I have come back from the server maker's storage group. They need a plug-in backup battery for the disk controller in a rack server. When the mains fails, it powers the controller while the write cache is copied to flash.

**Volume and price.** 50,000 a year. Our factory cost has to stay under 16 euros.

**Electrical**
- 7.2 V nominal. The server charges it at constant current, then at 8.4 V.
- Load up to 85 W, down to 6 V, for at least 3 minutes when new.
- The pack guards its own cells and reports over a two-wire SMBus.
- The header on the system board is fixed: latching, 2 x 7 pins, 2.0 mm pitch, 0.5 mm square pins, 3 A a pin. The pin order will follow.
- At least 150 mm of free lead, leaving toward the base within 30 mm of the nose end.

**The holder, which is fixed.** Lengths run from the nose end, heights from the base plane.
- Nose: two side flanges, 24 mm across and 2.8 to 3.5 mm long.
- Tail face at 187.5 mm. It has two cross ribs 1.6 mm out, with tops at 26.7 and 19.35 mm. Below 8.4 mm it has two cheeks 21 mm apart, 1.2 mm out.
- A sprung key, 6 x 2.5 mm, enters the front side by 1 mm at 94.5 mm, just above the base plane.
- Room: 34 mm wide, centred on the flanges, 30 mm above the base plane and 2 mm below it. Over the first 45 mm only 23 mm is free above.

**Duty**
- Still air at 35 °C.
- Shocks of 30 g in any direction.
- A 25 N pull on the lead must not reach its solder joints.
- At most 170 g.
- Swapped without tools, with the server off.

**Standards.** Housing plastic to UL 94 V-0, cells and pack to IEC 62133-2, transport to UN 38.3.

## Design

**Sixteen amperes in a narrow bay**

The load is a constant power, so the current is highest when the pack is nearly empty. At 85 W and 6 V it is 14.2 A. I size everything for 96 W, which is 16 A at 6 V and leaves about an eighth in hand.

A charge voltage of 8.4 V means two lithium-ion cells in series. Three minutes at 85 W takes 4.3 Wh. Two high-rate 18650 cells of 1,100 mAh hold 7.2 x 1.1 = 7.9 Wh and are rated at 20 A. Cells built for capacity would hold more, but they are seldom rated for 16 A. Sharing the current between two strings needs four cells, and at 42 g each they weigh 168 g before there is a housing.

Side by side, two cells and two 1.5 mm walls are 2 x 18.4 + 3 = 39.8 mm wide, and the bay gives 34. So the cells lie end to end. With their connecting strips they make a stick 131.2 mm long. It cannot reach into the low nose, because cell, board, cover and roof stack up to 26.7 mm and only 23 is free there. The nose, 20.8 mm high, takes the lead instead.

The header has 14 pins and the bus needs two, which leaves six for each pole: 16 / 6 = 2.7 A a pin, under the 3 A limit. With five a pole it would be 3.2 A. The lead is therefore fourteen 22 AWG wires in two layers of seven.

**Where the board goes**

A short board could sit in the nose, but the chamber there is only 44.5 mm long and the lead's joints take much of it. The plus current would also need its own insulated strip, over 130 mm long, back from the tail. I run the board the whole length under the cells instead, 178.5 x 20.4 mm in 1 mm FR4. Its inner copper brings the plus back to the lead. Its surface-mounted parts all sit on the cover side, so it is placed and reflowed once.

The switching MOSFETs lie in the plus line, so the bus keeps its ground when they open. A gauge watches both cells and a thermistor on each. A second, independent protector can blow a fuse if a cell is overcharged.

From the base plane up, the stack is:
- 1.4 mm to the sunk cover, and 1.6 mm of cover
- 1.7 mm for the parts, and the 1 mm board
- a 0.2 mm barrier of insulating card and a 0.5 mm foam cushion
- the 18.4 mm cell, 0.4 mm of silicone and a 1.5 mm roof

That makes 26.7 mm.

**Joining and holding the cells**

The end tabs and the link between the cells are nickel-plated copper strip, 11 x 0.3 mm. At 16 A they carry 16 / 3.3 = 4.8 A/mm². Pure nickel is easier to spot weld, but it costs more and has about four times the resistance. The price of copper is that it needs a laser. The end tabs are soldered into the bare board first and welded to the cells afterwards, so the heat of those joints never reaches a cell.

The link is welded flat with the cells side by side, then folded until its legs lie on each other. A 2 mm tap on it lets the board sense the midpoint. Each positive shoulder gets an insulating ring, because the strip crosses the can's edge there and the can is the negative pole.

The stick's length varies, so it needs a spring. A 3 mm foam pad on the plus tab enters the case with about 0.8 mm to spare. Three ramps in the tail wall then squeeze it to about 2.1 mm, which pushes the stick against a partition at the nose end.

At 30 g the two cells pull with 0.084 x 30 x 9.81 = 25 N, and foam alone would let them work on the welds. Filling the chamber with compound would hold them, but that takes nearly 20 ml a pack and a long cure, and the cost aim rules it out. Two silicone beds, 22 x 12 mm, bond the cells to the roof instead. Sideways or endways that is 25 / 528 = 0.05 MPa. Cradle ribs guide the cells with 0.3 mm clearance, so they never keep the cover from closing.

Both positive caps point to the tail, where two 3 mm holes let out the gas of a venting cell. The first cell's cap, though, is some 70 mm short of them, inside the joint's tape. The tape needs openings there, which aren't in the model yet. The case is not sealed.

**Closing the case, and a pull on the lead**

Case and cover are injection moulded in V-0 PC-ABS. At 50,000 a year the moulds pay for themselves, and the holder's flanges, ribs and cheeks come with the shot. The case needs side slides for its windows and label recess, and one at the tail for ribs and vents. Its walls are 1.5 mm at the open edge, with 0.6 degrees of draft inside.

Seven barbs hold the cover, each catching by 0.6 mm. Screws all round would need bosses beside the cells, where there is no width. But barbs alone are weak at the lead: on the front side the hood takes their place, and the nearest is 31 mm away. So one 2.2 mm screw goes there, through cover and board into a moulded boss, 11 mm from the lead's centre. It cuts its own thread, which saves an insert.

The wires are soldered through the board and tied to it. They then pass over a round saddle on the cover and turn out under the hood. The slot is 3.8 mm and the two layers take 2.9. If the saddle took the full 25 N sideways near its tip, 4 mm above its root, it would see 25 x 4 / 3.0 = 33 MPa. PC-ABS yields at about 55 MPa, so that is not generous, and the sum leaves out the sharp corner at the root. It needs a radius before the moulds are cut.

The key's window starts just below the base plane and would break through the case's edge, so a small ear carries the edge 1.7 mm further down.

**Order of assembly**

1. Stick on the rings, weld the link, fold the cells into line and tape the joint.
2. Solder tabs, thermistors and the tested lead to the board. Tie the lead, then stick on barrier and cushions.
3. Set the cells between the tabs, weld the tabs, solder the tap and add the end pad.
4. Lay the silicone in the case, lower the core in and snap on the cover. Drive the screw before the silicone cures.
5. Test the pack and apply the labels.

The small flat pieces are die-cut from sheet, and the strips are blanked from plated coil. Cells, plug, contacts, tapes, tie, thermistors and screw are bought.

**Against the brief**

- **85 W down to 6 V:** met for the pins (2.7 A even at 16 A), if the customer's order gives each pole six, and within the cells' rating. Heating of the board is to be tested.
- **3 minutes:** to be tested. I estimate a little over 4 at 96 W.
- **Charging, protection, SMBus:** protection is not met until the gap below is closed. The rest is to be tested. The fuse's lands and the chips' pins must be checked against their data sheets before boards are ordered, and so must the parts' heights against the 1.7 mm, as the model has only the bare board.
- **Header:** the 2 x 7 plug suits it in pitch and pin size. Its latch and keys must be compared with the header's drawing. The wire order stays open until the customer sends it.
- **Lead:** met, about 180 mm free, leaving 12 to 24 mm from the nose end.
- **Holder:** met, except for the key's fit. The flanges are 24 mm across, 3.3 mm long at the foot and 2.9 at the top. The tail face is at 187.5 mm, with ribs and cheeks as given. The key has 0.1 mm or more all round as drawn, but a moulding can vary by more over 94.5 mm, so that fit stays open until its window is widened.
- **Room:** met. Width is 27 mm over the hood, which reaches 15 mm from the flanges' centre; height is 26.7 above the base plane and 1.7 below it, and the nose is 20.8 high.
- **Mass:** met by estimate, 145 g.
- **35 °C air, 30 g shock, 25 N pull:** to be tested.
- **Swap without tools:** met. The plug has a thumb latch, and the pack itself is held only by the customer's holder.
- **V-0 housing:** met by the grade of plastic, if it is rated V-0 at the thinnest wall.
- **IEC 62133-2 and UN 38.3:** to be tested.
- **16 euros:** not costed. The choices that serve it are copper strip, small silicone beds, one screw without an insert, and parts on one side of the board.

One gap in the protection is still open: if the mains fails just after the gauge has stopped a charge, the charge MOSFETs' own diodes carry the load until the gauge closes them again, for about a second, and some 13 W at 16 A can burn these small parts under the cells or leave them shorted and unable to stop a charge. Before release, the board must be changed to close them as soon as the pack starts to discharge, within the time their data sheet allows. The model still has the board without this change.

design.py (build123d, millimetres) builds the pieces and their assembly, and ends with product, the parts list, where each made piece names the folder of its shop programs. Its other words: bodies: what moves as one, the first standing still; joins: how the copies of a body hold; joints: a tree, each at 0 in the pose drawn; flexible: thin and springy; stops: copies that meet at the end of a range; cables: drawn only; order: each copy with the way it comes from, and how far; show: about six seconds of the product at work; set: formed after fitting; flexes: a piece that bends as the hinge; in_place: wound, tied or threaded where it sits; yearly: how many are made in a year; spec: the ratings, loads, sizes and flows of such a product; tools: tool points with their payload.

FILE: design.py
from math import cos, radians, sin, sqrt

from build123d import *


VOLTS, WATTS = 7.2, 96
LOW_VOLTS = 6  # the gauge ends a discharge here, at the heaviest current: 16 A

# Case. The open rim is y = 0, the label face z = DEPTH.
NOSE_X, STEP_X, TAIL_X = -94.5, -45.3, 93
HEIGHT, NOSE_H = 26.7, 20.8
DEPTH, WALL, DRAFT, CORNER_R = 24, 1.5, 0.6, 0.4
MID = DEPTH / 2
ROOM_W = DEPTH - 2 * WALL
RIM_X, LEDGE_X, LEDGE_Y = 87.6, 88.6, 2.7  # the rim is cut back at both ends for the cover's feet
FIN_Y, FIN_OUT, FIN_TIP, FIN_ROOT = 18.9, 1.6, 0.9, 1.2
CHEEK_Y, CHEEK_OUT = 8.4, 1.2
VENT_D, VENT_Y, VENT_PITCH = 3, 14, 15
SNAP_X = 45.5
END_SNAP_X = 75
NEAR_SNAPS, FAR_SNAPS = (-SNAP_X, SNAP_X), (-SNAP_X, 0, SNAP_X)
WINDOW_W, WINDOW_Y, WINDOW_H = 6.4, 1.3, 1.8
NOTCH_W, NOTCH_H = 8.4, 0.25
EAR = [(-5.7, 0), (-3.6, -1.7), (3.6, -1.7), (5.7, 0)]
KEY_WINDOW = [(-3.8, -0.2), (3.8, -0.2), (3.1, 2.7), (-3.1, 2.7)]
HOOD_X0, HOOD_X1, HOOD_Y0, HOOD_Y1 = -87.6, -56.6, 1.8, 17.2
HOOD_H, HOOD_T, HOOD_RAMP, HOOD_SIDE, HOOD_R, HOOD_BLEND = 3, 1.4, 5, 1.5, 4, 5
RIB_XS, RIB_T, RIB_END_Y = (-27, 6, 36, 62), 1.1, 21
PARTITION_W, PARTITION_Y, LEAD_IN, LEAD_IN_L = 12, 7.5, 0.6, 2.5
RAMP_Y, RAMP_PITCH, WEB_T = 3.2, 3.5, 1.3
BOSS_X, BOSS_OFF, BOSS_D, PILOT_D = -86, 6.5, 4.4, 1.8

# Cover
COVER_X, COVER_Y, FOOT_X, PLAY, END_PLAY = 91.2, 1.4, 88.4, 0.15, 0.3
BARB_W, BARB_OUT, BARB_LAND = 5.6, 0.75, 0.5
RAIL_T, RAIL_X, FIELD_T = 1, 87, 1.6
EXIT_W, LIP_R = 12.5, 1.2
SADDLE_Y, SADDLE_Z, SADDLE_T = 7.2, 21.8, 1.2
CUP_D, HEAD_ROOM, SEAT_Y = 6.6, 4.6, 3.3

# Labels
FILM, RECESS, LABEL_GAP, LABEL_R = 0.15, 0.25, 0.25, 1.2
LABEL_X0, LABEL_X1, LABEL_Y0, LABEL_Y1, LABEL_CUT = -39, 90.7, 2.1, 25.3, 4
BAY_FOOT, BAY_TOP, BAY_Y = 6.8, 4, 5.1
LABEL = [(LABEL_X0, LABEL_Y0),
         *[(x + dx, y) for x in (0, SNAP_X) for dx, y in ((-BAY_FOOT, LABEL_Y0), (-BAY_TOP, BAY_Y), (BAY_TOP, BAY_Y), (BAY_FOOT, LABEL_Y0))],
         (RIM_X - 2, LABEL_Y0), (RIM_X, BAY_Y), (LABEL_X1, BAY_Y), (LABEL_X1, LABEL_Y1),
         (LABEL_X0 + LABEL_CUT, LABEL_Y1), (LABEL_X0, LABEL_Y1 - LABEL_CUT)]
SERIAL_L, SERIAL_W, SERIAL_X, SERIAL_Z = 56, 10, 35, 9

# Cells, IEC 18650, with their strips and pads
CELL_D, CELL_L, CELL_EDGE, CAP_D, CAP_H, BAY_D = 18.4, 65, 0.4, 6.6, 1.2, 19
AXIS_Y = 15.6
STRIP_T, STRIP_W, STRIP_R, STRIP_PAST = 0.3, 11, 0.6, 5
FOLD_Y, FOLD_R, FLAT_Y, TAP_W = 9.2, 0.3, 4, 2
LINK_T = 2 * STRIP_T
MINUS_X = STEP_X + WALL + 0.1
CELL1_X = MINUS_X + STRIP_T
LINK_X = CELL1_X + CELL_L
CELL2_X = LINK_X + LINK_T
PLUS_X = CELL2_X + CELL_L
RING_BORE, RING_T = 9, 0.3
PAD_T, PAD_SQUEEZED, FOAM_W = 3, 2, 10
CUSHION_L, CUSHION_T = 42, 0.5
BARRIER_W, BARRIER_T, BARRIER_HOLE = 11, 0.2, 3
WRAP_L, WRAP_T = 19, 0.1
BED_XS, BED_L, BED_W = (-10.5, 49), 22, 12

BOARD_X0, BOARD_X1, BOARD_W, BOARD_T, BOARD_R = -89, 89.5, 20.4, 1, 1
BOARD_Y = AXIS_Y - CELL_D / 2 - CUSHION_T - BARRIER_T
SOLDER_TIP = 1
TIP_Y = BOARD_Y - BOARD_T - SOLDER_TIP
SLOT_W, LAND, SCREW_HOLE, TAP_X = 0.7, 0.4, 2.7, CELL2_X - STRIP_T / 2
SLOTS = [(MINUS_X + STRIP_T / 2, STRIP_W + 0.5), (TAP_X, TAP_W + 0.8), (PLUS_X + STRIP_T / 2, STRIP_W + 0.5)]  # x, length
BARRIER_X, BARRIER_L = (CELL1_X + PLUS_X) / 2, PLUS_X - MINUS_X - SLOT_W - 2 * LAND
BEAD_D, BEAD_L, BEAD_XS, BEAD_OFF, LEG_D, LEG_PITCH, LEG_HOLE = 2.4, 5, (-10, 46), 7, 0.4, 1.6, 0.6
BEAD_Y = AXIS_Y - sqrt(((CELL_D + BEAD_D) / 2) ** 2 - BEAD_OFF ** 2)
LEG_HOLES = [[(x + s * LEG_PITCH / 2, BEAD_OFF) for s in (-1, 1)] for x in BEAD_XS]
SCREW_D, SCREW_L, HEAD_D, HEAD_H = 2.2, 9.5, 4.2, 1.8

# Lead: two layers of seven thin-walled 22 AWG wires. Red and brown are plus, black and green minus: six ways a pole, 2.7 A each at most
WIRE_D, WIRE_PITCH, LAYER_PITCH, WIRE_HOLE, LEAD_X, LEAD_Z, TAPE_T = 1.4, 1.7, 1.5, 1, -76.3, 23.7, 0.4
COLOURS = ["red", "red", "white", "blue", "red", "brown", "red",
           "red", "black", "black", "black", "black", "green", "black"]
SHADES = {"red": "#a01c2a", "blue": "#2c388c", "brown": "#6b4a22", "green": "#1f5a32", "white": "#d8d4c8", "black": "#141414"}
WAYS = [(column, layer) for layer in (1, -1) for column in range(-3, 4)]
HOLE_PITCH, HOLE_OFF, ARCH, LOOP = 2.5, -6.25, 1, 2.3
WIRE_HOLES = [(LEAD_X + column * HOLE_PITCH, HOLE_OFF - layer * HOLE_PITCH / 2) for column, layer in WAYS]
TIE_OFF, TIE_SPAN, TIE_W, TIE_T, TIE_HEAD, TIE_HOLE = 2, 13.2, 2.5, 1, 4.5, 3.2
TIE_HOLES = [(LEAD_X + s * TIE_SPAN / 2, TIE_OFF) for s in (-1, 1)]
BUNDLE_R, CORE_R = 2.55, 1.1
BUNDLE = [(BUNDLE_R, 162), (BUNDLE_R, 126), (CORE_R, 135), (BUNDLE_R, 90), (BUNDLE_R, 54), (CORE_R, 45), (BUNDLE_R, 18)]
# Stations along the lead: x, y, z, heading, climb, twist, and roundness from 0 (flat) to 1
LEAD = [(LEAD_X, HOOD_Y0, LEAD_Z, -90, 0, 0, 0),
        (-75, -3.2, 23.6, -60, -4, 0, 0.25), (-70.2, -7.4, 23.3, -30, -6, 0, 0.3), (-63.7, -10.9, 22.4, -28, -7, 0, 0.3), (-56.2, -15, 21.3, -25, -8, 0, 0.35),
        (-44, -18.8, 19.4, -7, -8, 0, 0.62), (-29.8, -20.2, 17.2, -6, -9, 10, 0.75), (-14.9, -22.2, 14.8, -13, -9, 20, 0.86),
        (-5.2, -26.7, 13.1, -26, -9, 30, 0.95), (10, -32.5, 10.5, -19, -9, 40, 0.95), (27.7, -38.6, 7.8, -14, -8, 50, 0.95),
        (40, -40.6, 6.2, -9, -6, 55, 0.95), (59.5, -43.7, 4.6, -8, -2, 65, 0.95), (77.8, -46.3, 5.4, -3, 9, 74, 0.95),
        (91.2, -45.2, 8.9, -7, 22, 76, 0)]
TAPES = [LEAD[1:5], LEAD[5:8], LEAD[8:11], LEAD[11:14]]

# Plug for a latching 2 x 7 wire-to-board header of 2.0 pitch and 0.5 square pins
PITCH, PLUG_L, PLUG_W, PLUG_H = 2, 10.6, 15.4, 6.2
FLANGE_L, FLANGE_W, FLANGE_TOP, GUARD_T, GUARD_TOP = 1.6, 16.6, 6.9, 1, 5
LATCH_W, LATCH_T, LATCH_X, LATCH_Z, LATCH_SWING = 5, 0.7, 9.6, 4.3, 6.9
CATCH_X, CATCH_H = 3.6, 0.5
KEY_XS, KEY_L, KEY_H = (5.4, 8.4), 1.6, 0.8
CAVITY, CONTACT_W, CONTACT_L, CONTACT_X, LANCE_X, LANCE_H, PIN_HOLE = 1.7, 1.6, 8.4, 1.4, 5.5, 0.35, 0.7

RIM = Plane((0, 0, MID), x_dir=(1, 0, 0), z_dir=(0, 1, 0))


def case_outline():
    with BuildSketch() as outline:
        Polygon((-RIM_X, 0), (RIM_X, 0), (LEDGE_X, LEDGE_Y), (TAIL_X + CHEEK_OUT, LEDGE_Y), (TAIL_X + CHEEK_OUT, CHEEK_Y), (TAIL_X, CHEEK_Y),
                (TAIL_X, HEIGHT), (STEP_X + 0.1, HEIGHT), (STEP_X - 0.1, NOSE_H), (NOSE_X + 0.2, NOSE_H), (NOSE_X, LEDGE_Y), (-LEDGE_X, LEDGE_Y), align=None)
        for top in (HEIGHT, FIN_Y + FIN_TIP / 2):
            Polygon((TAIL_X, top), (TAIL_X, top - FIN_ROOT), (TAIL_X + FIN_OUT, top - FIN_TIP), (TAIL_X + FIN_OUT, top), align=None)
    return outline.sketch


def hood(inset):
    """The bulge under which the lead turns out; with an inset, the passage inside it."""
    x0, x1, y0, y1 = HOOD_X0 + inset, HOOD_X1 - inset, -1 if inset else HOOD_Y0, HOOD_Y1 - inset / 4
    with BuildPart() as bulge:
        for z, side, ramp in ((DEPTH - inset, 0, 0), (DEPTH + HOOD_H - inset, HOOD_SIDE, HOOD_RAMP)):
            with BuildSketch(Plane.XY.offset(z)):
                Polygon((x0 + side, y0), (x1, y0), (x1 - inset / 8, y1 - ramp), (x0 + side + inset / 8, y1 - ramp), align=None)
        loft(ruled=True)
        if inset:
            extrude(bulge.faces().sort_by(Axis.Z)[0], amount=inset)
        else:
            fillet(bulge.edges().group_by(Axis.Z)[-1].sort_by(Axis.Y)[-1], HOOD_BLEND)
            fillet(bulge.edges().group_by(Axis.X)[-1].sort_by(Axis.Y)[0], HOOD_R)
    return bulge.part


def case_room():
    """All that opens toward the rim: nose chamber, cell chamber, hood passage, and the pocket between the nose flanges."""
    with BuildPart() as room:
        with BuildSketch(RIM):
            with Locations(((TAIL_X - COVER_X) / 2, 0)):
                Rectangle(TAIL_X + COVER_X - 2 * WALL, ROOM_W)
        extrude(amount=HEIGHT - WALL, taper=DRAFT)
        with BuildSketch():
            Polygon((NOSE_X, NOSE_H - WALL), (MINUS_X, NOSE_H - WALL), (MINUS_X + 0.1, HEIGHT), (NOSE_X, HEIGHT), align=None)
        extrude(amount=DEPTH, mode=Mode.SUBTRACT)
        fillet([edge for edge in room.edges() if edge.center().Y > 0.1], CORNER_R)
        add(hood(HOOD_T))
        with BuildSketch(RIM):
            with Locations((-COVER_X, 0)):
                RectangleRounded(DEPTH / 4, ROOM_W, CORNER_R, align=(Align.MAX, Align.CENTER))
        extrude(amount=NOSE_H - WALL, taper=DRAFT)
    return room.part


def case_ribs():
    """What stands inside the case."""
    roof, nose_roof, crest = HEIGHT - WALL, NOSE_H - WALL, PLUS_X + STRIP_T + PAD_SQUEEZED
    with BuildPart() as ribs:
        # Cradles, 0.3 clear of the cells, so that the cover always latches
        with BuildSketch(Plane.XZ.offset(-roof)):
            with Locations(*[(x, MID) for x in RIB_XS]):
                Rectangle(RIB_T, DEPTH - WALL)
        extrude(amount=roof - RIB_END_Y, taper=DRAFT)
        with BuildSketch(Plane.YZ):
            with BuildLine():
                seat = CenterArc((AXIS_Y, MID), BAY_D / 2, -89, 178)
                Polyline(seat @ 1, seat @ 1 + (seat % 1) * AXIS_Y, seat @ 0 - (seat % 0) * AXIS_Y, seat @ 0)
            make_face()
        extrude(amount=TAIL_X, both=True, mode=Mode.SUBTRACT)
        # The end pad enters the case free; three ramps squeeze it on the last of its way
        with BuildSketch(Plane.XZ.offset(-roof)):
            with Locations((crest, MID)), GridLocations(0, RAMP_PITCH, 1, 3):
                Rectangle(TAIL_X - WALL / 2 - crest, WEB_T, align=(Align.MIN, Align.CENTER))
        extrude(amount=roof - RAMP_Y, taper=DRAFT)
        # The partition stops the cells, and ends above the minus tab's solder
        with BuildSketch(Plane.XZ.offset(-nose_roof - CORNER_R)):
            with Locations((MINUS_X, MID)):
                Rectangle(WALL - 0.1, PARTITION_W, align=(Align.MAX, Align.CENTER))
        extrude(amount=nose_roof + CORNER_R - PARTITION_Y, taper=DRAFT)
        with BuildSketch():  # the lead-ins of both
            Polygon((crest, RAMP_Y), (TAIL_X - WALL, RAMP_Y), (crest, AXIS_Y - STRIP_PAST), align=None)
            Polygon((MINUS_X - LEAD_IN, PARTITION_Y), (MINUS_X, PARTITION_Y), (MINUS_X, PARTITION_Y + LEAD_IN_L), align=None)
        extrude(amount=DEPTH, mode=Mode.SUBTRACT)
        # The screw through cover and board leads a pull on the lead into this boss
        with BuildSketch(Plane.XZ.offset(-BOARD_Y)):
            with Locations((BOSS_X, MID + BOSS_OFF)):
                Circle(BOSS_D / 2)
                Rectangle(BOSS_D, WEB_T, align=(Align.MAX, Align.CENTER))
                Circle(PILOT_D / 2, mode=Mode.SUBTRACT)
        extrude(amount=BOARD_Y - nose_roof, taper=-DRAFT)
    return ribs.part


def make_case():
    with BuildPart() as case:
        extrude(case_outline(), amount=DEPTH)
        add(hood(0))
        add(case_room(), mode=Mode.SUBTRACT)
        add(case_ribs())
        # Tail: two cheeks guide the holder's latch, and two holes vent the cells
        with BuildSketch(Plane.YZ.offset(TAIL_X)):
            with Locations((0, MID)):
                Rectangle(2 * CHEEK_Y, ROOM_W)
        extrude(amount=CHEEK_OUT, mode=Mode.SUBTRACT)
        with Locations(Plane.YZ.offset(TAIL_X) * Pos(VENT_Y, MID)), GridLocations(0, VENT_PITCH, 1, 2):
            Hole(VENT_D / 2, 2 * WALL)
        with BuildSketch(Plane.XY.offset(DEPTH)):
            Polygon(*EAR, align=None)
        extrude(amount=-WALL)
        for z, way, xs, more in ((DEPTH, -1, NEAR_SNAPS, ()), (0, 1, FAR_SNAPS, (-END_SNAP_X, END_SNAP_X))):
            with BuildSketch(Plane.XY.offset(z)):
                with Locations(*[(x, WINDOW_Y + WINDOW_H / 2) for x in xs + more]):
                    Rectangle(WINDOW_W, WINDOW_H)
                with Locations(*[(x, 0) for x in xs]):
                    Rectangle(NOTCH_W, 2 * NOTCH_H)
                if z:
                    Polygon(*KEY_WINDOW, align=None)
            extrude(amount=way * 2 * WALL, mode=Mode.SUBTRACT)
        with BuildSketch(Plane.XY.offset(DEPTH)):
            add(make_label().faces().sort_by(Axis.Z)[0])
            offset(amount=LABEL_GAP)
        extrude(amount=RECESS, both=True, mode=Mode.SUBTRACT)
    return case.part


def make_cover():
    edge = ROOM_W / 2 - PLAY
    with BuildPart() as cover:
        with BuildSketch(RIM.offset(COVER_Y)):
            Rectangle(2 * COVER_X, 2 * edge)
        extrude(amount=LEDGE_Y - COVER_Y)
        with BuildSketch(Plane.XY.offset(PLAY)):
            Polygon((FOOT_X, 0), (COVER_X, 0), (COVER_X, LEDGE_Y), (LEDGE_X + END_PLAY, LEDGE_Y), (FOOT_X, COVER_Y), align=None)
            mirror(about=Plane.YZ)
        extrude(amount=DEPTH - 2 * PLAY)
        # The lip carries the rim on beneath the hood, beside the wires
        lip_x0, lip_x1 = LEAD_X + EXIT_W / 2, HOOD_X1 - WALL - END_PLAY
        with BuildSketch(Plane.XY.offset(DEPTH)) as lip:
            with Locations((lip_x0, 0)):
                Rectangle(lip_x1 - lip_x0, LEDGE_Y, align=Align.MIN)
            fillet(lip.vertices().sort_by_distance((lip_x0, 0))[0], LIP_R)
        extrude(amount=-WALL - PLAY)
        # Two rails bear the board; the field between them is thick enough for a thumb
        with BuildSketch(RIM.offset(LEDGE_Y)):
            Rectangle(2 * RAIL_X, BOARD_W)
        extrude(amount=BOARD_Y - BOARD_T - LEDGE_Y, taper=DRAFT)
        with BuildSketch(RIM.offset(COVER_Y + FIELD_T)):
            Rectangle(2 * COVER_X, BOARD_W - 2 * RAIL_T)
        extrude(amount=BOARD_Y, taper=-DRAFT, mode=Mode.SUBTRACT)
        fillet(cover.edges().filter_by(Axis.X).filter_by(lambda edge: abs(edge.center().Y - COVER_Y - FIELD_T) < 0.01), CORNER_R)
        # The edge stands back from the wires, and a round saddle keeps them off the board's edge
        with Locations((LEAD_X, 0, SADDLE_Z)):
            Box(EXIT_W, BOARD_Y, WALL, align=(Align.CENTER, Align.MIN, Align.MIN), mode=Mode.SUBTRACT)
        with BuildSketch(Plane.XZ.offset(-LEDGE_Y)):
            with Locations((LEAD_X, SADDLE_Z)):
                Rectangle(EXIT_W, SADDLE_T, align=(Align.CENTER, Align.MAX))
        extrude(amount=LEDGE_Y - SADDLE_Y, taper=DRAFT)
        fillet(cover.edges().group_by(Axis.Y)[-1].filter_by(Axis.X), 0.45 * SADDLE_T)
        # The screw sits in a cup that bears on the board, and holds the saddle against a pull on the lead
        with BuildSketch(Plane.XZ.offset(BOARD_T - BOARD_Y)):
            with Locations((BOSS_X, MID + BOSS_OFF)):
                Circle(CUP_D / 2)
        extrude(amount=BOARD_Y - BOARD_T - LEDGE_Y, taper=-DRAFT)
        with Locations(Plane.XZ.offset(-COVER_Y) * Pos(BOSS_X, MID + BOSS_OFF)):
            CounterBoreHole(SCREW_HOLE / 2, HEAD_ROOM / 2, SEAT_Y - COVER_Y)
        for side, xs in ((1, NEAR_SNAPS), (-1, (*FAR_SNAPS, -END_SNAP_X, END_SNAP_X))):
            root, tip = MID + side * edge, MID + side * (edge + BARB_OUT)
            with BuildSketch(*[Plane.YZ.offset(x) for x in xs]):
                Polygon((COVER_Y, root), (LEDGE_Y, root), (COVER_Y + BARB_LAND, tip), (COVER_Y, tip), align=None)
            extrude(amount=BARB_W / 2, both=True)
    return cover.part


def make_label():
    with BuildPart() as label:
        with BuildSketch() as outline:
            Polygon(*LABEL, align=None)
            fillet(outline.vertices(), LABEL_R)
        extrude(amount=FILM)
    return label.part


def sheet_piece(length, width, thickness):
    with BuildPart() as piece:
        with BuildSketch():
            RectangleRounded(length, width, LABEL_R)
        extrude(amount=thickness)
    return piece.part


def make_serial_label():
    return sheet_piece(SERIAL_L, SERIAL_W, FILM)


def make_cushion():
    return sheet_piece(CUSHION_L, FOAM_W, CUSHION_T)


def make_end_pad():
    return sheet_piece(FOAM_W, FOAM_W, PAD_T)


def make_barrier():
    """It parts the cells' cans from the board, from one tab's land to the other's."""
    with BuildPart() as barrier:
        add(sheet_piece(BARRIER_L, BARRIER_W, BARRIER_T))
        with Locations((TAP_X - BARRIER_X, 0)):
            Hole(BARRIER_HOLE / 2)
    return barrier.part


def make_insulating_ring():
    with BuildPart() as ring:
        with BuildSketch():
            Circle(CELL_D / 2)
            Circle(RING_BORE / 2, mode=Mode.SUBTRACT)
        extrude(amount=RING_T)
    return ring.part


def make_end_tab():
    """Soldered in the bare board, and welded to its cell afterwards, so that no soldering heat reaches the cell."""
    with BuildPart() as tab:
        with BuildSketch():
            with Locations((0, STRIP_PAST)):
                RectangleRounded(STRIP_W, STRIP_PAST + AXIS_Y - TIP_Y, STRIP_R, align=(Align.CENTER, Align.MAX))
        extrude(amount=STRIP_T)
    return tab.part


def link_outline(end):
    """The corners of the link's tap and its strip, as far as y = end."""
    side = [(TAP_W / 2, TIP_Y - AXIS_Y), (TAP_W / 2, -STRIP_PAST), (STRIP_W / 2, -STRIP_PAST), (STRIP_W / 2, end)]
    return side + [(-x, y) for x, y in reversed(side)]


def make_series_link():
    """Welded to both cells side by side, then folded until its legs bear on each other. The thin tap only senses the midpoint."""
    outer = FOLD_R + STRIP_T
    eye_y, eye_z = FOLD_Y - outer, LINK_T - outer
    with BuildPart() as link:
        with BuildSketch(Plane.YZ):
            with Locations((eye_y, eye_z)):
                Circle(outer)
            Polygon((-AXIS_Y, STRIP_T), (-STRIP_PAST, STRIP_T), (-STRIP_PAST, 0), (FLAT_Y, 0), (eye_y, eye_z - outer), (eye_y, LINK_T), (-AXIS_Y, LINK_T), align=None)
            with Locations((eye_y, eye_z)):
                Circle(FOLD_R, mode=Mode.SUBTRACT)
            Polygon((FLAT_Y, STRIP_T), (eye_y, eye_z - FOLD_R), (eye_y, STRIP_T), align=None, mode=Mode.SUBTRACT)
        extrude(amount=STRIP_W / 2, both=True)
        with BuildSketch() as outline:
            Polygon(*link_outline(AXIS_Y), align=None)
            fillet(outline.vertices(), STRIP_R)
        extrude(amount=CAP_H, both=True, mode=Mode.INTERSECT)
    return link.part

def make_board():
    with BuildPart() as board:
        with BuildSketch() as outline:
            with Locations((BOARD_X0, 0)):
                Rectangle(BOARD_X1 - BOARD_X0, BOARD_W, align=(Align.MIN, Align.CENTER))
            with Locations((LEAD_X, SADDLE_Z - SADDLE_T - MID - 0.5)):  # the cover's saddle rises here
                Rectangle(EXIT_W + 2 * BOARD_R, BOARD_W, align=(Align.CENTER, Align.MIN), mode=Mode.SUBTRACT)
            fillet(outline.vertices(), BOARD_R)
            for x, length in SLOTS:
                with Locations((x, 0)):
                    SlotOverall(length, SLOT_W, rotation=90, mode=Mode.SUBTRACT)
            for holes, d in ((WIRE_HOLES, WIRE_HOLE), (sum(LEG_HOLES, []), LEG_HOLE), (TIE_HOLES, TIE_HOLE), ([(BOSS_X, BOSS_OFF)], SCREW_HOLE)):
                with Locations(*holes):
                    Circle(d / 2, mode=Mode.SUBTRACT)
        extrude(amount=BOARD_T)
    return board.part


def make_cell():
    with BuildPart() as cell:
        Cylinder(CELL_D / 2, CELL_L - CAP_H, align=(Align.CENTER, Align.CENTER, Align.MIN))
        chamfer(cell.edges().filter_by(GeomType.CIRCLE), CELL_EDGE)
        Cylinder(CAP_D / 2, CELL_L, align=(Align.CENTER, Align.CENTER, Align.MIN))
    return cell.part


def make_joint_wrap():
    """Drawn over the link's fold, and slit for its tap."""
    with BuildSketch() as inside:
        Circle(CELL_D / 2)
        Rectangle(STRIP_W, FOLD_Y, align=(Align.CENTER, Align.MIN))
        make_hull()
    with BuildPart() as wrap:
        with BuildSketch():
            offset(inside.sketch, amount=WRAP_T)
            add(inside.sketch, mode=Mode.SUBTRACT)
        extrude(amount=WRAP_L / 2, both=True)
        with Locations((0, -CELL_D / 2, TAP_X - LINK_X)):
            Box(TAP_W + 1, TAP_W, LINK_T, mode=Mode.SUBTRACT)
    return wrap.part


def make_cell_bed():
    """A bead of silicone, spread between a cell and the case's roof; it takes knocks off the welds."""
    with BuildPart() as bed:
        with BuildSketch():
            Rectangle(BED_W, HEIGHT - WALL - AXIS_Y, align=(Align.CENTER, Align.MIN))
            Circle(CELL_D / 2, mode=Mode.SUBTRACT)
        extrude(amount=BED_L / 2, both=True)
    return bed.part


def make_cable_tie():
    """Drawn tight round both layers of wires and the board; y = 0 is the board's back."""
    top = WIRE_D + LAYER_PITCH
    with BuildPart() as tie:
        with BuildSketch():
            with Locations((0, -BOARD_T - TIE_T)):
                RectangleRounded(TIE_SPAN + TIE_T, BOARD_T + top + 2 * TIE_T, 1.4 * TIE_T, align=(Align.CENTER, Align.MIN))
            offset(amount=-TIE_T, mode=Mode.SUBTRACT)
        extrude(amount=TIE_W / 2, both=True)
        with Locations(((TIE_SPAN - TIE_T) / 2, 0)):
            Box(TIE_HEAD, top + TIE_T, TIE_HEAD, align=(Align.MIN, Align.MIN, Align.CENTER))
    return tie.part


def make_screw():
    with BuildPart() as screw:
        Cylinder(HEAD_D / 2, HEAD_H, align=(Align.CENTER, Align.CENTER, Align.MIN))
        chamfer(screw.edges().sort_by(Axis.Z)[-1], 0.7)
        Cylinder(SCREW_D / 2, SCREW_L, align=(Align.CENTER, Align.CENTER, Align.MAX))
        chamfer(screw.edges().sort_by(Axis.Z)[0], 0.9)
    return screw.part


def make_thermistor():
    with BuildPart() as thermistor:
        Cylinder(BEAD_D / 2, BEAD_L, rotation=(0, 90, 0))
        fillet(thermistor.edges().filter_by(GeomType.CIRCLE), BEAD_D / 4)
        with GridLocations(LEG_PITCH, 0, 2, 1):
            Cylinder(LEG_D / 2, BEAD_Y - TIP_Y, align=(Align.CENTER, Align.CENTER, Align.MIN))
    return thermistor.part


def station(x, y, z, heading, climb, twist, roundness):
    """Its x runs along the lead, its y across the layers' width."""
    return Pos(x, y, z) * Rot(Z=heading) * Rot(Y=-climb) * Rot(X=twist)


def make_tape(stations):
    """Cloth tape as wound, round the first station's origin."""
    with BuildPart() as tape:
        for grow, mode in ((TAPE_T, Mode.ADD), (0, Mode.SUBTRACT)):
            for row in stations:
                flat, r = 1 - row[-1], row[-1] * BUNDLE_R + WIRE_D / 2 + grow
                with BuildSketch(Plane(Pos(*stations[0][:3]).inverse() * station(*row) * Plane.YZ.location)):
                    RectangleRounded(flat * 6 * WIRE_PITCH + 2 * r, flat * LAYER_PITCH + 2 * r, r)
            loft(mode=mode)
    return tape.part


def make_plug():
    """The wires enter at x = 0; the latch is on top."""
    top = PLUG_H / 2
    with BuildPart() as plug:
        Box(PLUG_L, PLUG_W, PLUG_H, align=(Align.MIN, Align.CENTER, Align.CENTER))
        Box(FLANGE_L, FLANGE_W, PLUG_H, align=(Align.MIN, Align.CENTER, Align.CENTER))
        with Locations((0, 0, top)):
            with GridLocations(0, PLUG_W - GUARD_T, 1, 2):
                Box(PLUG_L, GUARD_T, GUARD_TOP - top, align=(Align.MIN, Align.CENTER, Align.MIN))
            with GridLocations(0, FLANGE_W - 2 * GUARD_T, 1, 2):
                Box(FLANGE_L, 2 * GUARD_T, FLANGE_TOP - top, align=(Align.MIN, Align.CENTER, Align.MIN))
        chamfer(plug.edges().filter_by(Axis.Y).group_by(Axis.Z)[-1], 0.4)
        with BuildSketch(Plane.XZ.offset(PLUG_W / 2), Plane.XZ.offset(GUARD_T - PLUG_W / 2)):
            with Locations(*[(x, -top) for x in KEY_XS]):
                Polygon((0, 0), (KEY_H / 2, -KEY_H), (KEY_L, -KEY_H), (KEY_L, 0), align=None)
        extrude(amount=-GUARD_T)
        for size, length in ((CAVITY, CONTACT_X + CONTACT_L), (PIN_HOLE, PLUG_L)):
            with BuildSketch(Plane.YZ):
                with GridLocations(PITCH, PITCH, 7, 2):
                    Rectangle(size, size)
            extrude(amount=length, mode=Mode.SUBTRACT)
        with BuildSketch(Plane.YZ.offset(LANCE_X)):
            with GridLocations(PITCH, PITCH + CAVITY + LANCE_H, 7, 2):
                Rectangle(PIN_HOLE + 0.1, 2 * LANCE_H)
        extrude(amount=PLUG_L - LANCE_X, mode=Mode.SUBTRACT)
    return plug.part


def make_plug_latch():
    """The arm that springs from the housing's front: a ramped catch and a thumb pad."""
    back, pad = LATCH_Z + LATCH_T, FLANGE_TOP - 0.4
    with BuildPart() as latch:
        with BuildSketch(Plane.XZ):
            Polygon((0, LATCH_Z), (LATCH_X, LATCH_Z), (LATCH_X, PLUG_H / 2), (LATCH_X + LATCH_T, PLUG_H / 2), (LATCH_X + LATCH_T, LATCH_Z), (LATCH_X, back),
                    (CATCH_X + 4 * CATCH_H, back), (CATCH_X, back + CATCH_H), (CATCH_X, back), (1.5 * FLANGE_L, back), (FLANGE_L, pad), (0, pad), align=None)
        extrude(amount=LATCH_W / 2, both=True)
    return latch.part


def make_contact():
    with BuildPart() as contact:
        Box(CONTACT_L, CONTACT_W, CONTACT_W, align=(Align.MIN, Align.CENTER, Align.CENTER))
        with BuildSketch(Plane.XZ):
            with Locations((LANCE_X - CONTACT_X, CONTACT_W / 2)):
                Polygon((0, 0), (2, 0), (0, LANCE_H), align=None)
        extrude(amount=PIN_HOLE / 2, both=True)
        with Locations((CONTACT_L, 0, 0)):
            Box(CONTACT_L / 2, 0.5, 0.5, align=(Align.MAX, Align.CENTER, Align.CENTER), mode=Mode.SUBTRACT)
    return contact.part


def on_axis(x):
    return Pos(x, AXIS_Y, MID) * Rot(Y=90)


def wire(way):
    """From its hole in the board, under the tie, over the saddle to the hood, and along the lead into its contact."""
    (column, layer), (hole_x, hole_y) = WAYS[way], WIRE_HOLES[way]
    x, y = LEAD_X + column * WIRE_PITCH, BOARD_Y + (WIRE_D + (1 + layer) * LAYER_PITCH) / 2
    path = [((hole_x, BOARD_Y, MID + hole_y), (0, 1, 0)), (((hole_x + x) / 2, y + ARCH, MID + HOLE_OFF + HOLE_PITCH + ARCH), (0, 0, 1)),
            ((x, y, MID + TIE_OFF), (0, 0, 1)), ((x, y + LOOP, SADDLE_Z - SADDLE_T), (0, 0, 1)), ((x, BOARD_Y, LEAD_Z + layer * LAYER_PITCH / 2), (0, -1, 0))]
    r, angle = BUNDLE[column + 3]
    flat, bundled = Vector(0, column * WIRE_PITCH, layer * LAYER_PITCH / 2), Vector(0, r * cos(radians(angle)), layer * r * sin(radians(angle)))
    spots = [(row, flat * (1 - row[-1]) + bundled * row[-1]) for row in LEAD[:-1]]
    spots += [(LEAD[-1], Vector(into, column * PITCH, layer * PITCH / 2)) for into in (-1, CONTACT_X)]
    path += [((station(*row) * Pos(spot)).position, Plane(station(*row)).x_dir) for row, spot in spots]
    return {"d": WIRE_D, "finish": f"{SHADES[COLOURS[way]]} plastic", "through": [["pack", list(at), list(toward)] for at, toward in path]}


BOARD_AT = Pos(0, BOARD_Y, MID) * Rot(X=90)
PLUG_AT = station(*LEAD[-1]) * Rot(X=180)

if __name__ == "__main__":
    cell, ring, tab, cushion, contact = make_cell(), make_insulating_ring(), make_end_tab(), make_cushion(), make_contact()
    assembly = Compound(children=[
        Location() * make_case(),  # Case-1
        Location() * make_cover(),  # Cover-1
        Pos(0, 0, DEPTH - RECESS) * make_label(),  # Label-1
        Pos(SERIAL_X, COVER_Y, SERIAL_Z) * Rot(X=90) * make_serial_label(),  # Serial label-1
        *[on_axis(x) * cell for x in (CELL1_X, CELL2_X)],  # Cell
        *[on_axis(x + CELL_L - CAP_H) * ring for x in (CELL1_X, CELL2_X)],  # Insulating ring
        *[on_axis(x) * tab for x in (MINUS_X, PLUS_X)],  # End tab
        on_axis(LINK_X) * make_series_link(),  # Series link-1
        on_axis(LINK_X) * make_joint_wrap(),  # Joint wrap-1
        on_axis(PLUS_X + STRIP_T) * make_end_pad(),  # End pad-1
        *[on_axis(x) * make_cell_bed() for x in BED_XS],  # Cell bed
        BOARD_AT * make_board(),  # Board-1
        BOARD_AT * Pos(BOSS_X, BOSS_OFF, BOARD_Y - SEAT_Y) * make_screw(),  # Screw-1
        Pos(LEAD_X, BOARD_Y, MID + TIE_OFF) * make_cable_tie(),  # Cable tie-1
        BOARD_AT * Pos(BARRIER_X, 0, -BARRIER_T) * make_barrier(),  # Barrier-1
        *[BOARD_AT * Pos(x + CELL_L / 2, 0, -BARRIER_T - CUSHION_T) * cushion for x in (CELL1_X, CELL2_X)],  # Cushion
        *[Pos(x, BEAD_Y, MID + BEAD_OFF) * Rot(X=90) * make_thermistor() for x in BEAD_XS],  # Thermistor
        Pos(*TAPES[0][0][:3]) * make_tape(TAPES[0]),  # First tape-1
        Pos(*TAPES[1][0][:3]) * make_tape(TAPES[1]),  # Second tape-1
        Pos(*TAPES[2][0][:3]) * make_tape(TAPES[2]),  # Third tape-1
        Pos(*TAPES[3][0][:3]) * make_tape(TAPES[3]),  # Fourth tape-1
        PLUG_AT * make_plug(),  # Plug-1
        PLUG_AT * make_plug_latch(),  # Plug latch-1
        *[station(*LEAD[-1]) * Pos(CONTACT_X, column * PITCH, layer * PITCH / 2) * Rot(X=90 - 90 * layer) * contact for column, layer in WAYS],  # Contact
    ])

TAPE_NAMES = ["First tape", "Second tape", "Third tape", "Fourth tape"]
CONTACTS = [f"Contact-{n + 1}" for n in range(len(WAYS))]
HOUSING = {"bought": "latching wire-to-board plug housing, 2 x 7, 2.0 pitch", "material": "PA6 V0", "finish": "#e6e0dc plastic"}
product = {
    "name": "RAID cache backup battery, 7.2 V 8 Wh",
    "yearly": 50000,
    "pieces": {
        "Case": {"folder": "case", "material": "PC-ABS V0", "finish": "#2a2a2c plastic"},
        "Cover": {"folder": "cover", "material": "PC-ABS V0", "finish": "#2a2a2c plastic"},
        "Label": {"folder": "label", "material": "PET", "finish": "#25282b plastic"},
        "Serial label": {"folder": "serial_label", "material": "PET", "finish": "white plastic"},
        "Cell": {"bought": "lithium-ion cell 18650, 3.6 V 1100 mAh 20 A", "material": "steel DC01", "finish": "#7fb6dd plastic", "grams": 42},  # a nickel-plated can in a plastic sleeve
        "Insulating ring": {"folder": "insulating_ring", "material": "card", "finish": "card"},
        "Barrier": {"folder": "barrier", "material": "card", "finish": "card"},
        # Soft copper, bought as nickel-plated coil, so that it takes the laser and the solder
        "End tab": {"folder": "end_tab", "material": "copper", "finish": "nickel"},
        "Series link": {"folder": "series_link", "material": "copper", "finish": "nickel", "set": True},
        "Joint wrap": {"bought": "polyimide tape 19 mm", "finish": "#c8861a plastic", "material": "PET", "flexible": True},
        # Flame-retardant foam tape: the pad sticks on one face, the cushions on both
        "End pad": {"folder": "end_pad", "material": "foam", "finish": "black foam"},
        "Cushion": {"folder": "cushion", "material": "foam", "finish": "black foam"},
        "Cell bed": {"bought": "neutral-cure silicone adhesive, V0", "material": "silicone", "finish": "white rubber"},
        "Cable tie": {"bought": "cable tie 2.5 x 100, V0", "material": "PA6 V0", "finish": "white plastic", "flexible": True},
        "Screw": {"bought": f"TAPPING {SCREW_D}x{SCREW_L}"},
        "Board": {"folder": "board", "material": "FR4", "finish": "green plastic"},
        "Thermistor": {"bought": "NTC thermistor 10k, leaded bead", "finish": "black plastic"},
        **{name: {"bought": f"cloth harness tape, {name.split()[0].lower()} wrap", "material": "fabric", "finish": "#101211 fabric"} for name in TAPE_NAMES},
        "Plug": HOUSING,
        "Plug latch": {**HOUSING, "flexible": True},  # one moulding with the plug; it bends along its length
        "Contact": {"bought": "crimp socket contact 3 A, 22 AWG", "material": "phosphor bronze", "finish": "tin", "grams": 0.04, "flexible": True},
    },
    "bodies": {"pack": ["Case-1"], "latch": ["Plug latch-1"]},
    "joins": [
        ["Cover-1", "Case-1", "snap"], ["Label-1", "Case-1", "glue"], ["Serial label-1", "Cover-1", "glue"],
        # Laser welds through the strip, four at each cell end
        ["End tab-1", "Cell-1", "weld"], ["Series link-1", "Cell-1", "weld"], ["Series link-1", "Cell-2", "weld"], ["End tab-2", "Cell-2", "weld"],
        *[[copy, "Board-1", "solder"] for copy in ("End tab-1", "End tab-2", "Series link-1", "Thermistor-1", "Thermistor-2")],
        *[[copy, other, "glue"] for n in (1, 2) for copy, other in
          ((f"Insulating ring-{n}", f"Cell-{n}"), ("Joint wrap-1", f"Cell-{n}"), (f"Cushion-{n}", "Barrier-1"), (f"Cushion-{n}", f"Cell-{n}"),
           (f"Cell bed-{n}", f"Cell-{n}"), (f"Cell bed-{n}", "Case-1"))],  # the beds go on wet and are their own glue
        ["End pad-1", "End tab-2", "glue"], ["Barrier-1", "Board-1", "glue"], ["Cable tie-1", "Board-1", "tie"],
        *[[f"Thermistor-{n}", f"Cell-{n}", "glue"] for n in (1, 2)],  # in a dab of silicone
        *[[copy, "Plug-1", "snap"] for copy in CONTACTS],
    ],
    "joints": [{"name": "latch", "type": "hinge", "on": "pack", "moves": "latch", "flexes": "Plug latch-1", "range": [0, LATCH_SWING],
                "at": list((PLUG_AT * Pos(LATCH_X + LATCH_T / 2, 0, PLUG_H / 2)).position), "axis": list(-Plane(PLUG_AT).y_dir)}],
    "stops": [{"joint": "latch", "at": LATCH_SWING, "between": ["Plug latch-1", "Plug-1"]}],
    # Each wire is soldered through the board and crimped in its contact; the stripped ends are left out
    "cables": [wire(way) for way in range(len(WAYS))],
    "order": [
        {"group": "first cell", "steps": [
            {"put": ["Cell-1"]},
            {"put": ["Insulating ring-1"], "from": [1, 0, 0], "travel": 10}]},
        {"group": "cells", "steps": [
            {"put": ["Cell-2"]},
            {"put": ["Insulating ring-2"], "from": [1, 0, 0], "travel": 10},
            {"put": ["Series link-1"], "from": [-1, 0, 0], "travel": 10},
            {"put": ["@first cell"], "from": [-1, 0, 0], "travel": 20},  # welded beside the other, it swings into line as the link is folded
            {"put": ["Joint wrap-1"], "in_place": "wound"}]},
        {"group": "plug", "steps": [
            {"put": ["Plug-1", "Plug latch-1"]},
            {"put": CONTACTS, "from": list(-Plane(PLUG_AT).x_dir), "travel": 12}]},
        {"group": "core", "steps": [
            {"put": ["Board-1"]},
            {"put": ["End tab-1", "End tab-2", "Thermistor-1", "Thermistor-2"], "from": [0, 1, 0], "travel": 10},  # soldered in a jig, on the preheated board
            # The lead comes taped and tested before it is soldered in
            {"put": ["@plug"], "from": [0, 0, 1], "travel": 20},
            {"put": [f"{name}-1" for name in TAPE_NAMES], "in_place": "wound"},
            {"put": ["Cable tie-1"], "in_place": "tied"},
            {"put": ["Barrier-1"], "from": [0, 1, 0], "travel": 20},
            {"put": ["Cushion-1", "Cushion-2"], "from": [0, 1, 0], "travel": 10},
            {"put": ["@cells"], "from": [0, 1, 0], "travel": 20},  # the tabs lean to the cells' true length, and are welded to them
            {"put": ["End pad-1"], "from": [1, 0, 0], "travel": 10}]},
        {"put": ["Case-1"]},
        {"put": ["Cell bed-1", "Cell bed-2"], "in_place": "poured"},
        {"put": ["@core"], "from": [0, -1, 0], "travel": 30},
        {"put": ["Cover-1"], "from": [0, -1, 0], "travel": 8},
        {"put": ["Screw-1"], "from": [0, -1, 0], "travel": 15},
        {"put": ["Label-1"], "from": [0, 0, 1], "travel": 10},
        {"put": ["Serial label-1"], "from": [0, -1, 0], "travel": 8},
    ],
    "show": [{"move": {"latch": LATCH_SWING}, "seconds": 1.5}, {"move": {"latch": 0}, "seconds": 1.5}] * 2,
    "spec": {"volts": VOLTS, "watts": WATTS, "run_hours": 0.07, "grams": 145,
             "amps": dict.fromkeys(("End tab-1", "End tab-2", "Series link-1"), WATTS / LOW_VOLTS),
             "mates": [],  # holder and header have the server maker's own sizes
             "swap": {"pull": [0, 1, 0], "grip": "Case-1", "tools": False}},  # the latch that frees the case belongs to the server's holder
}
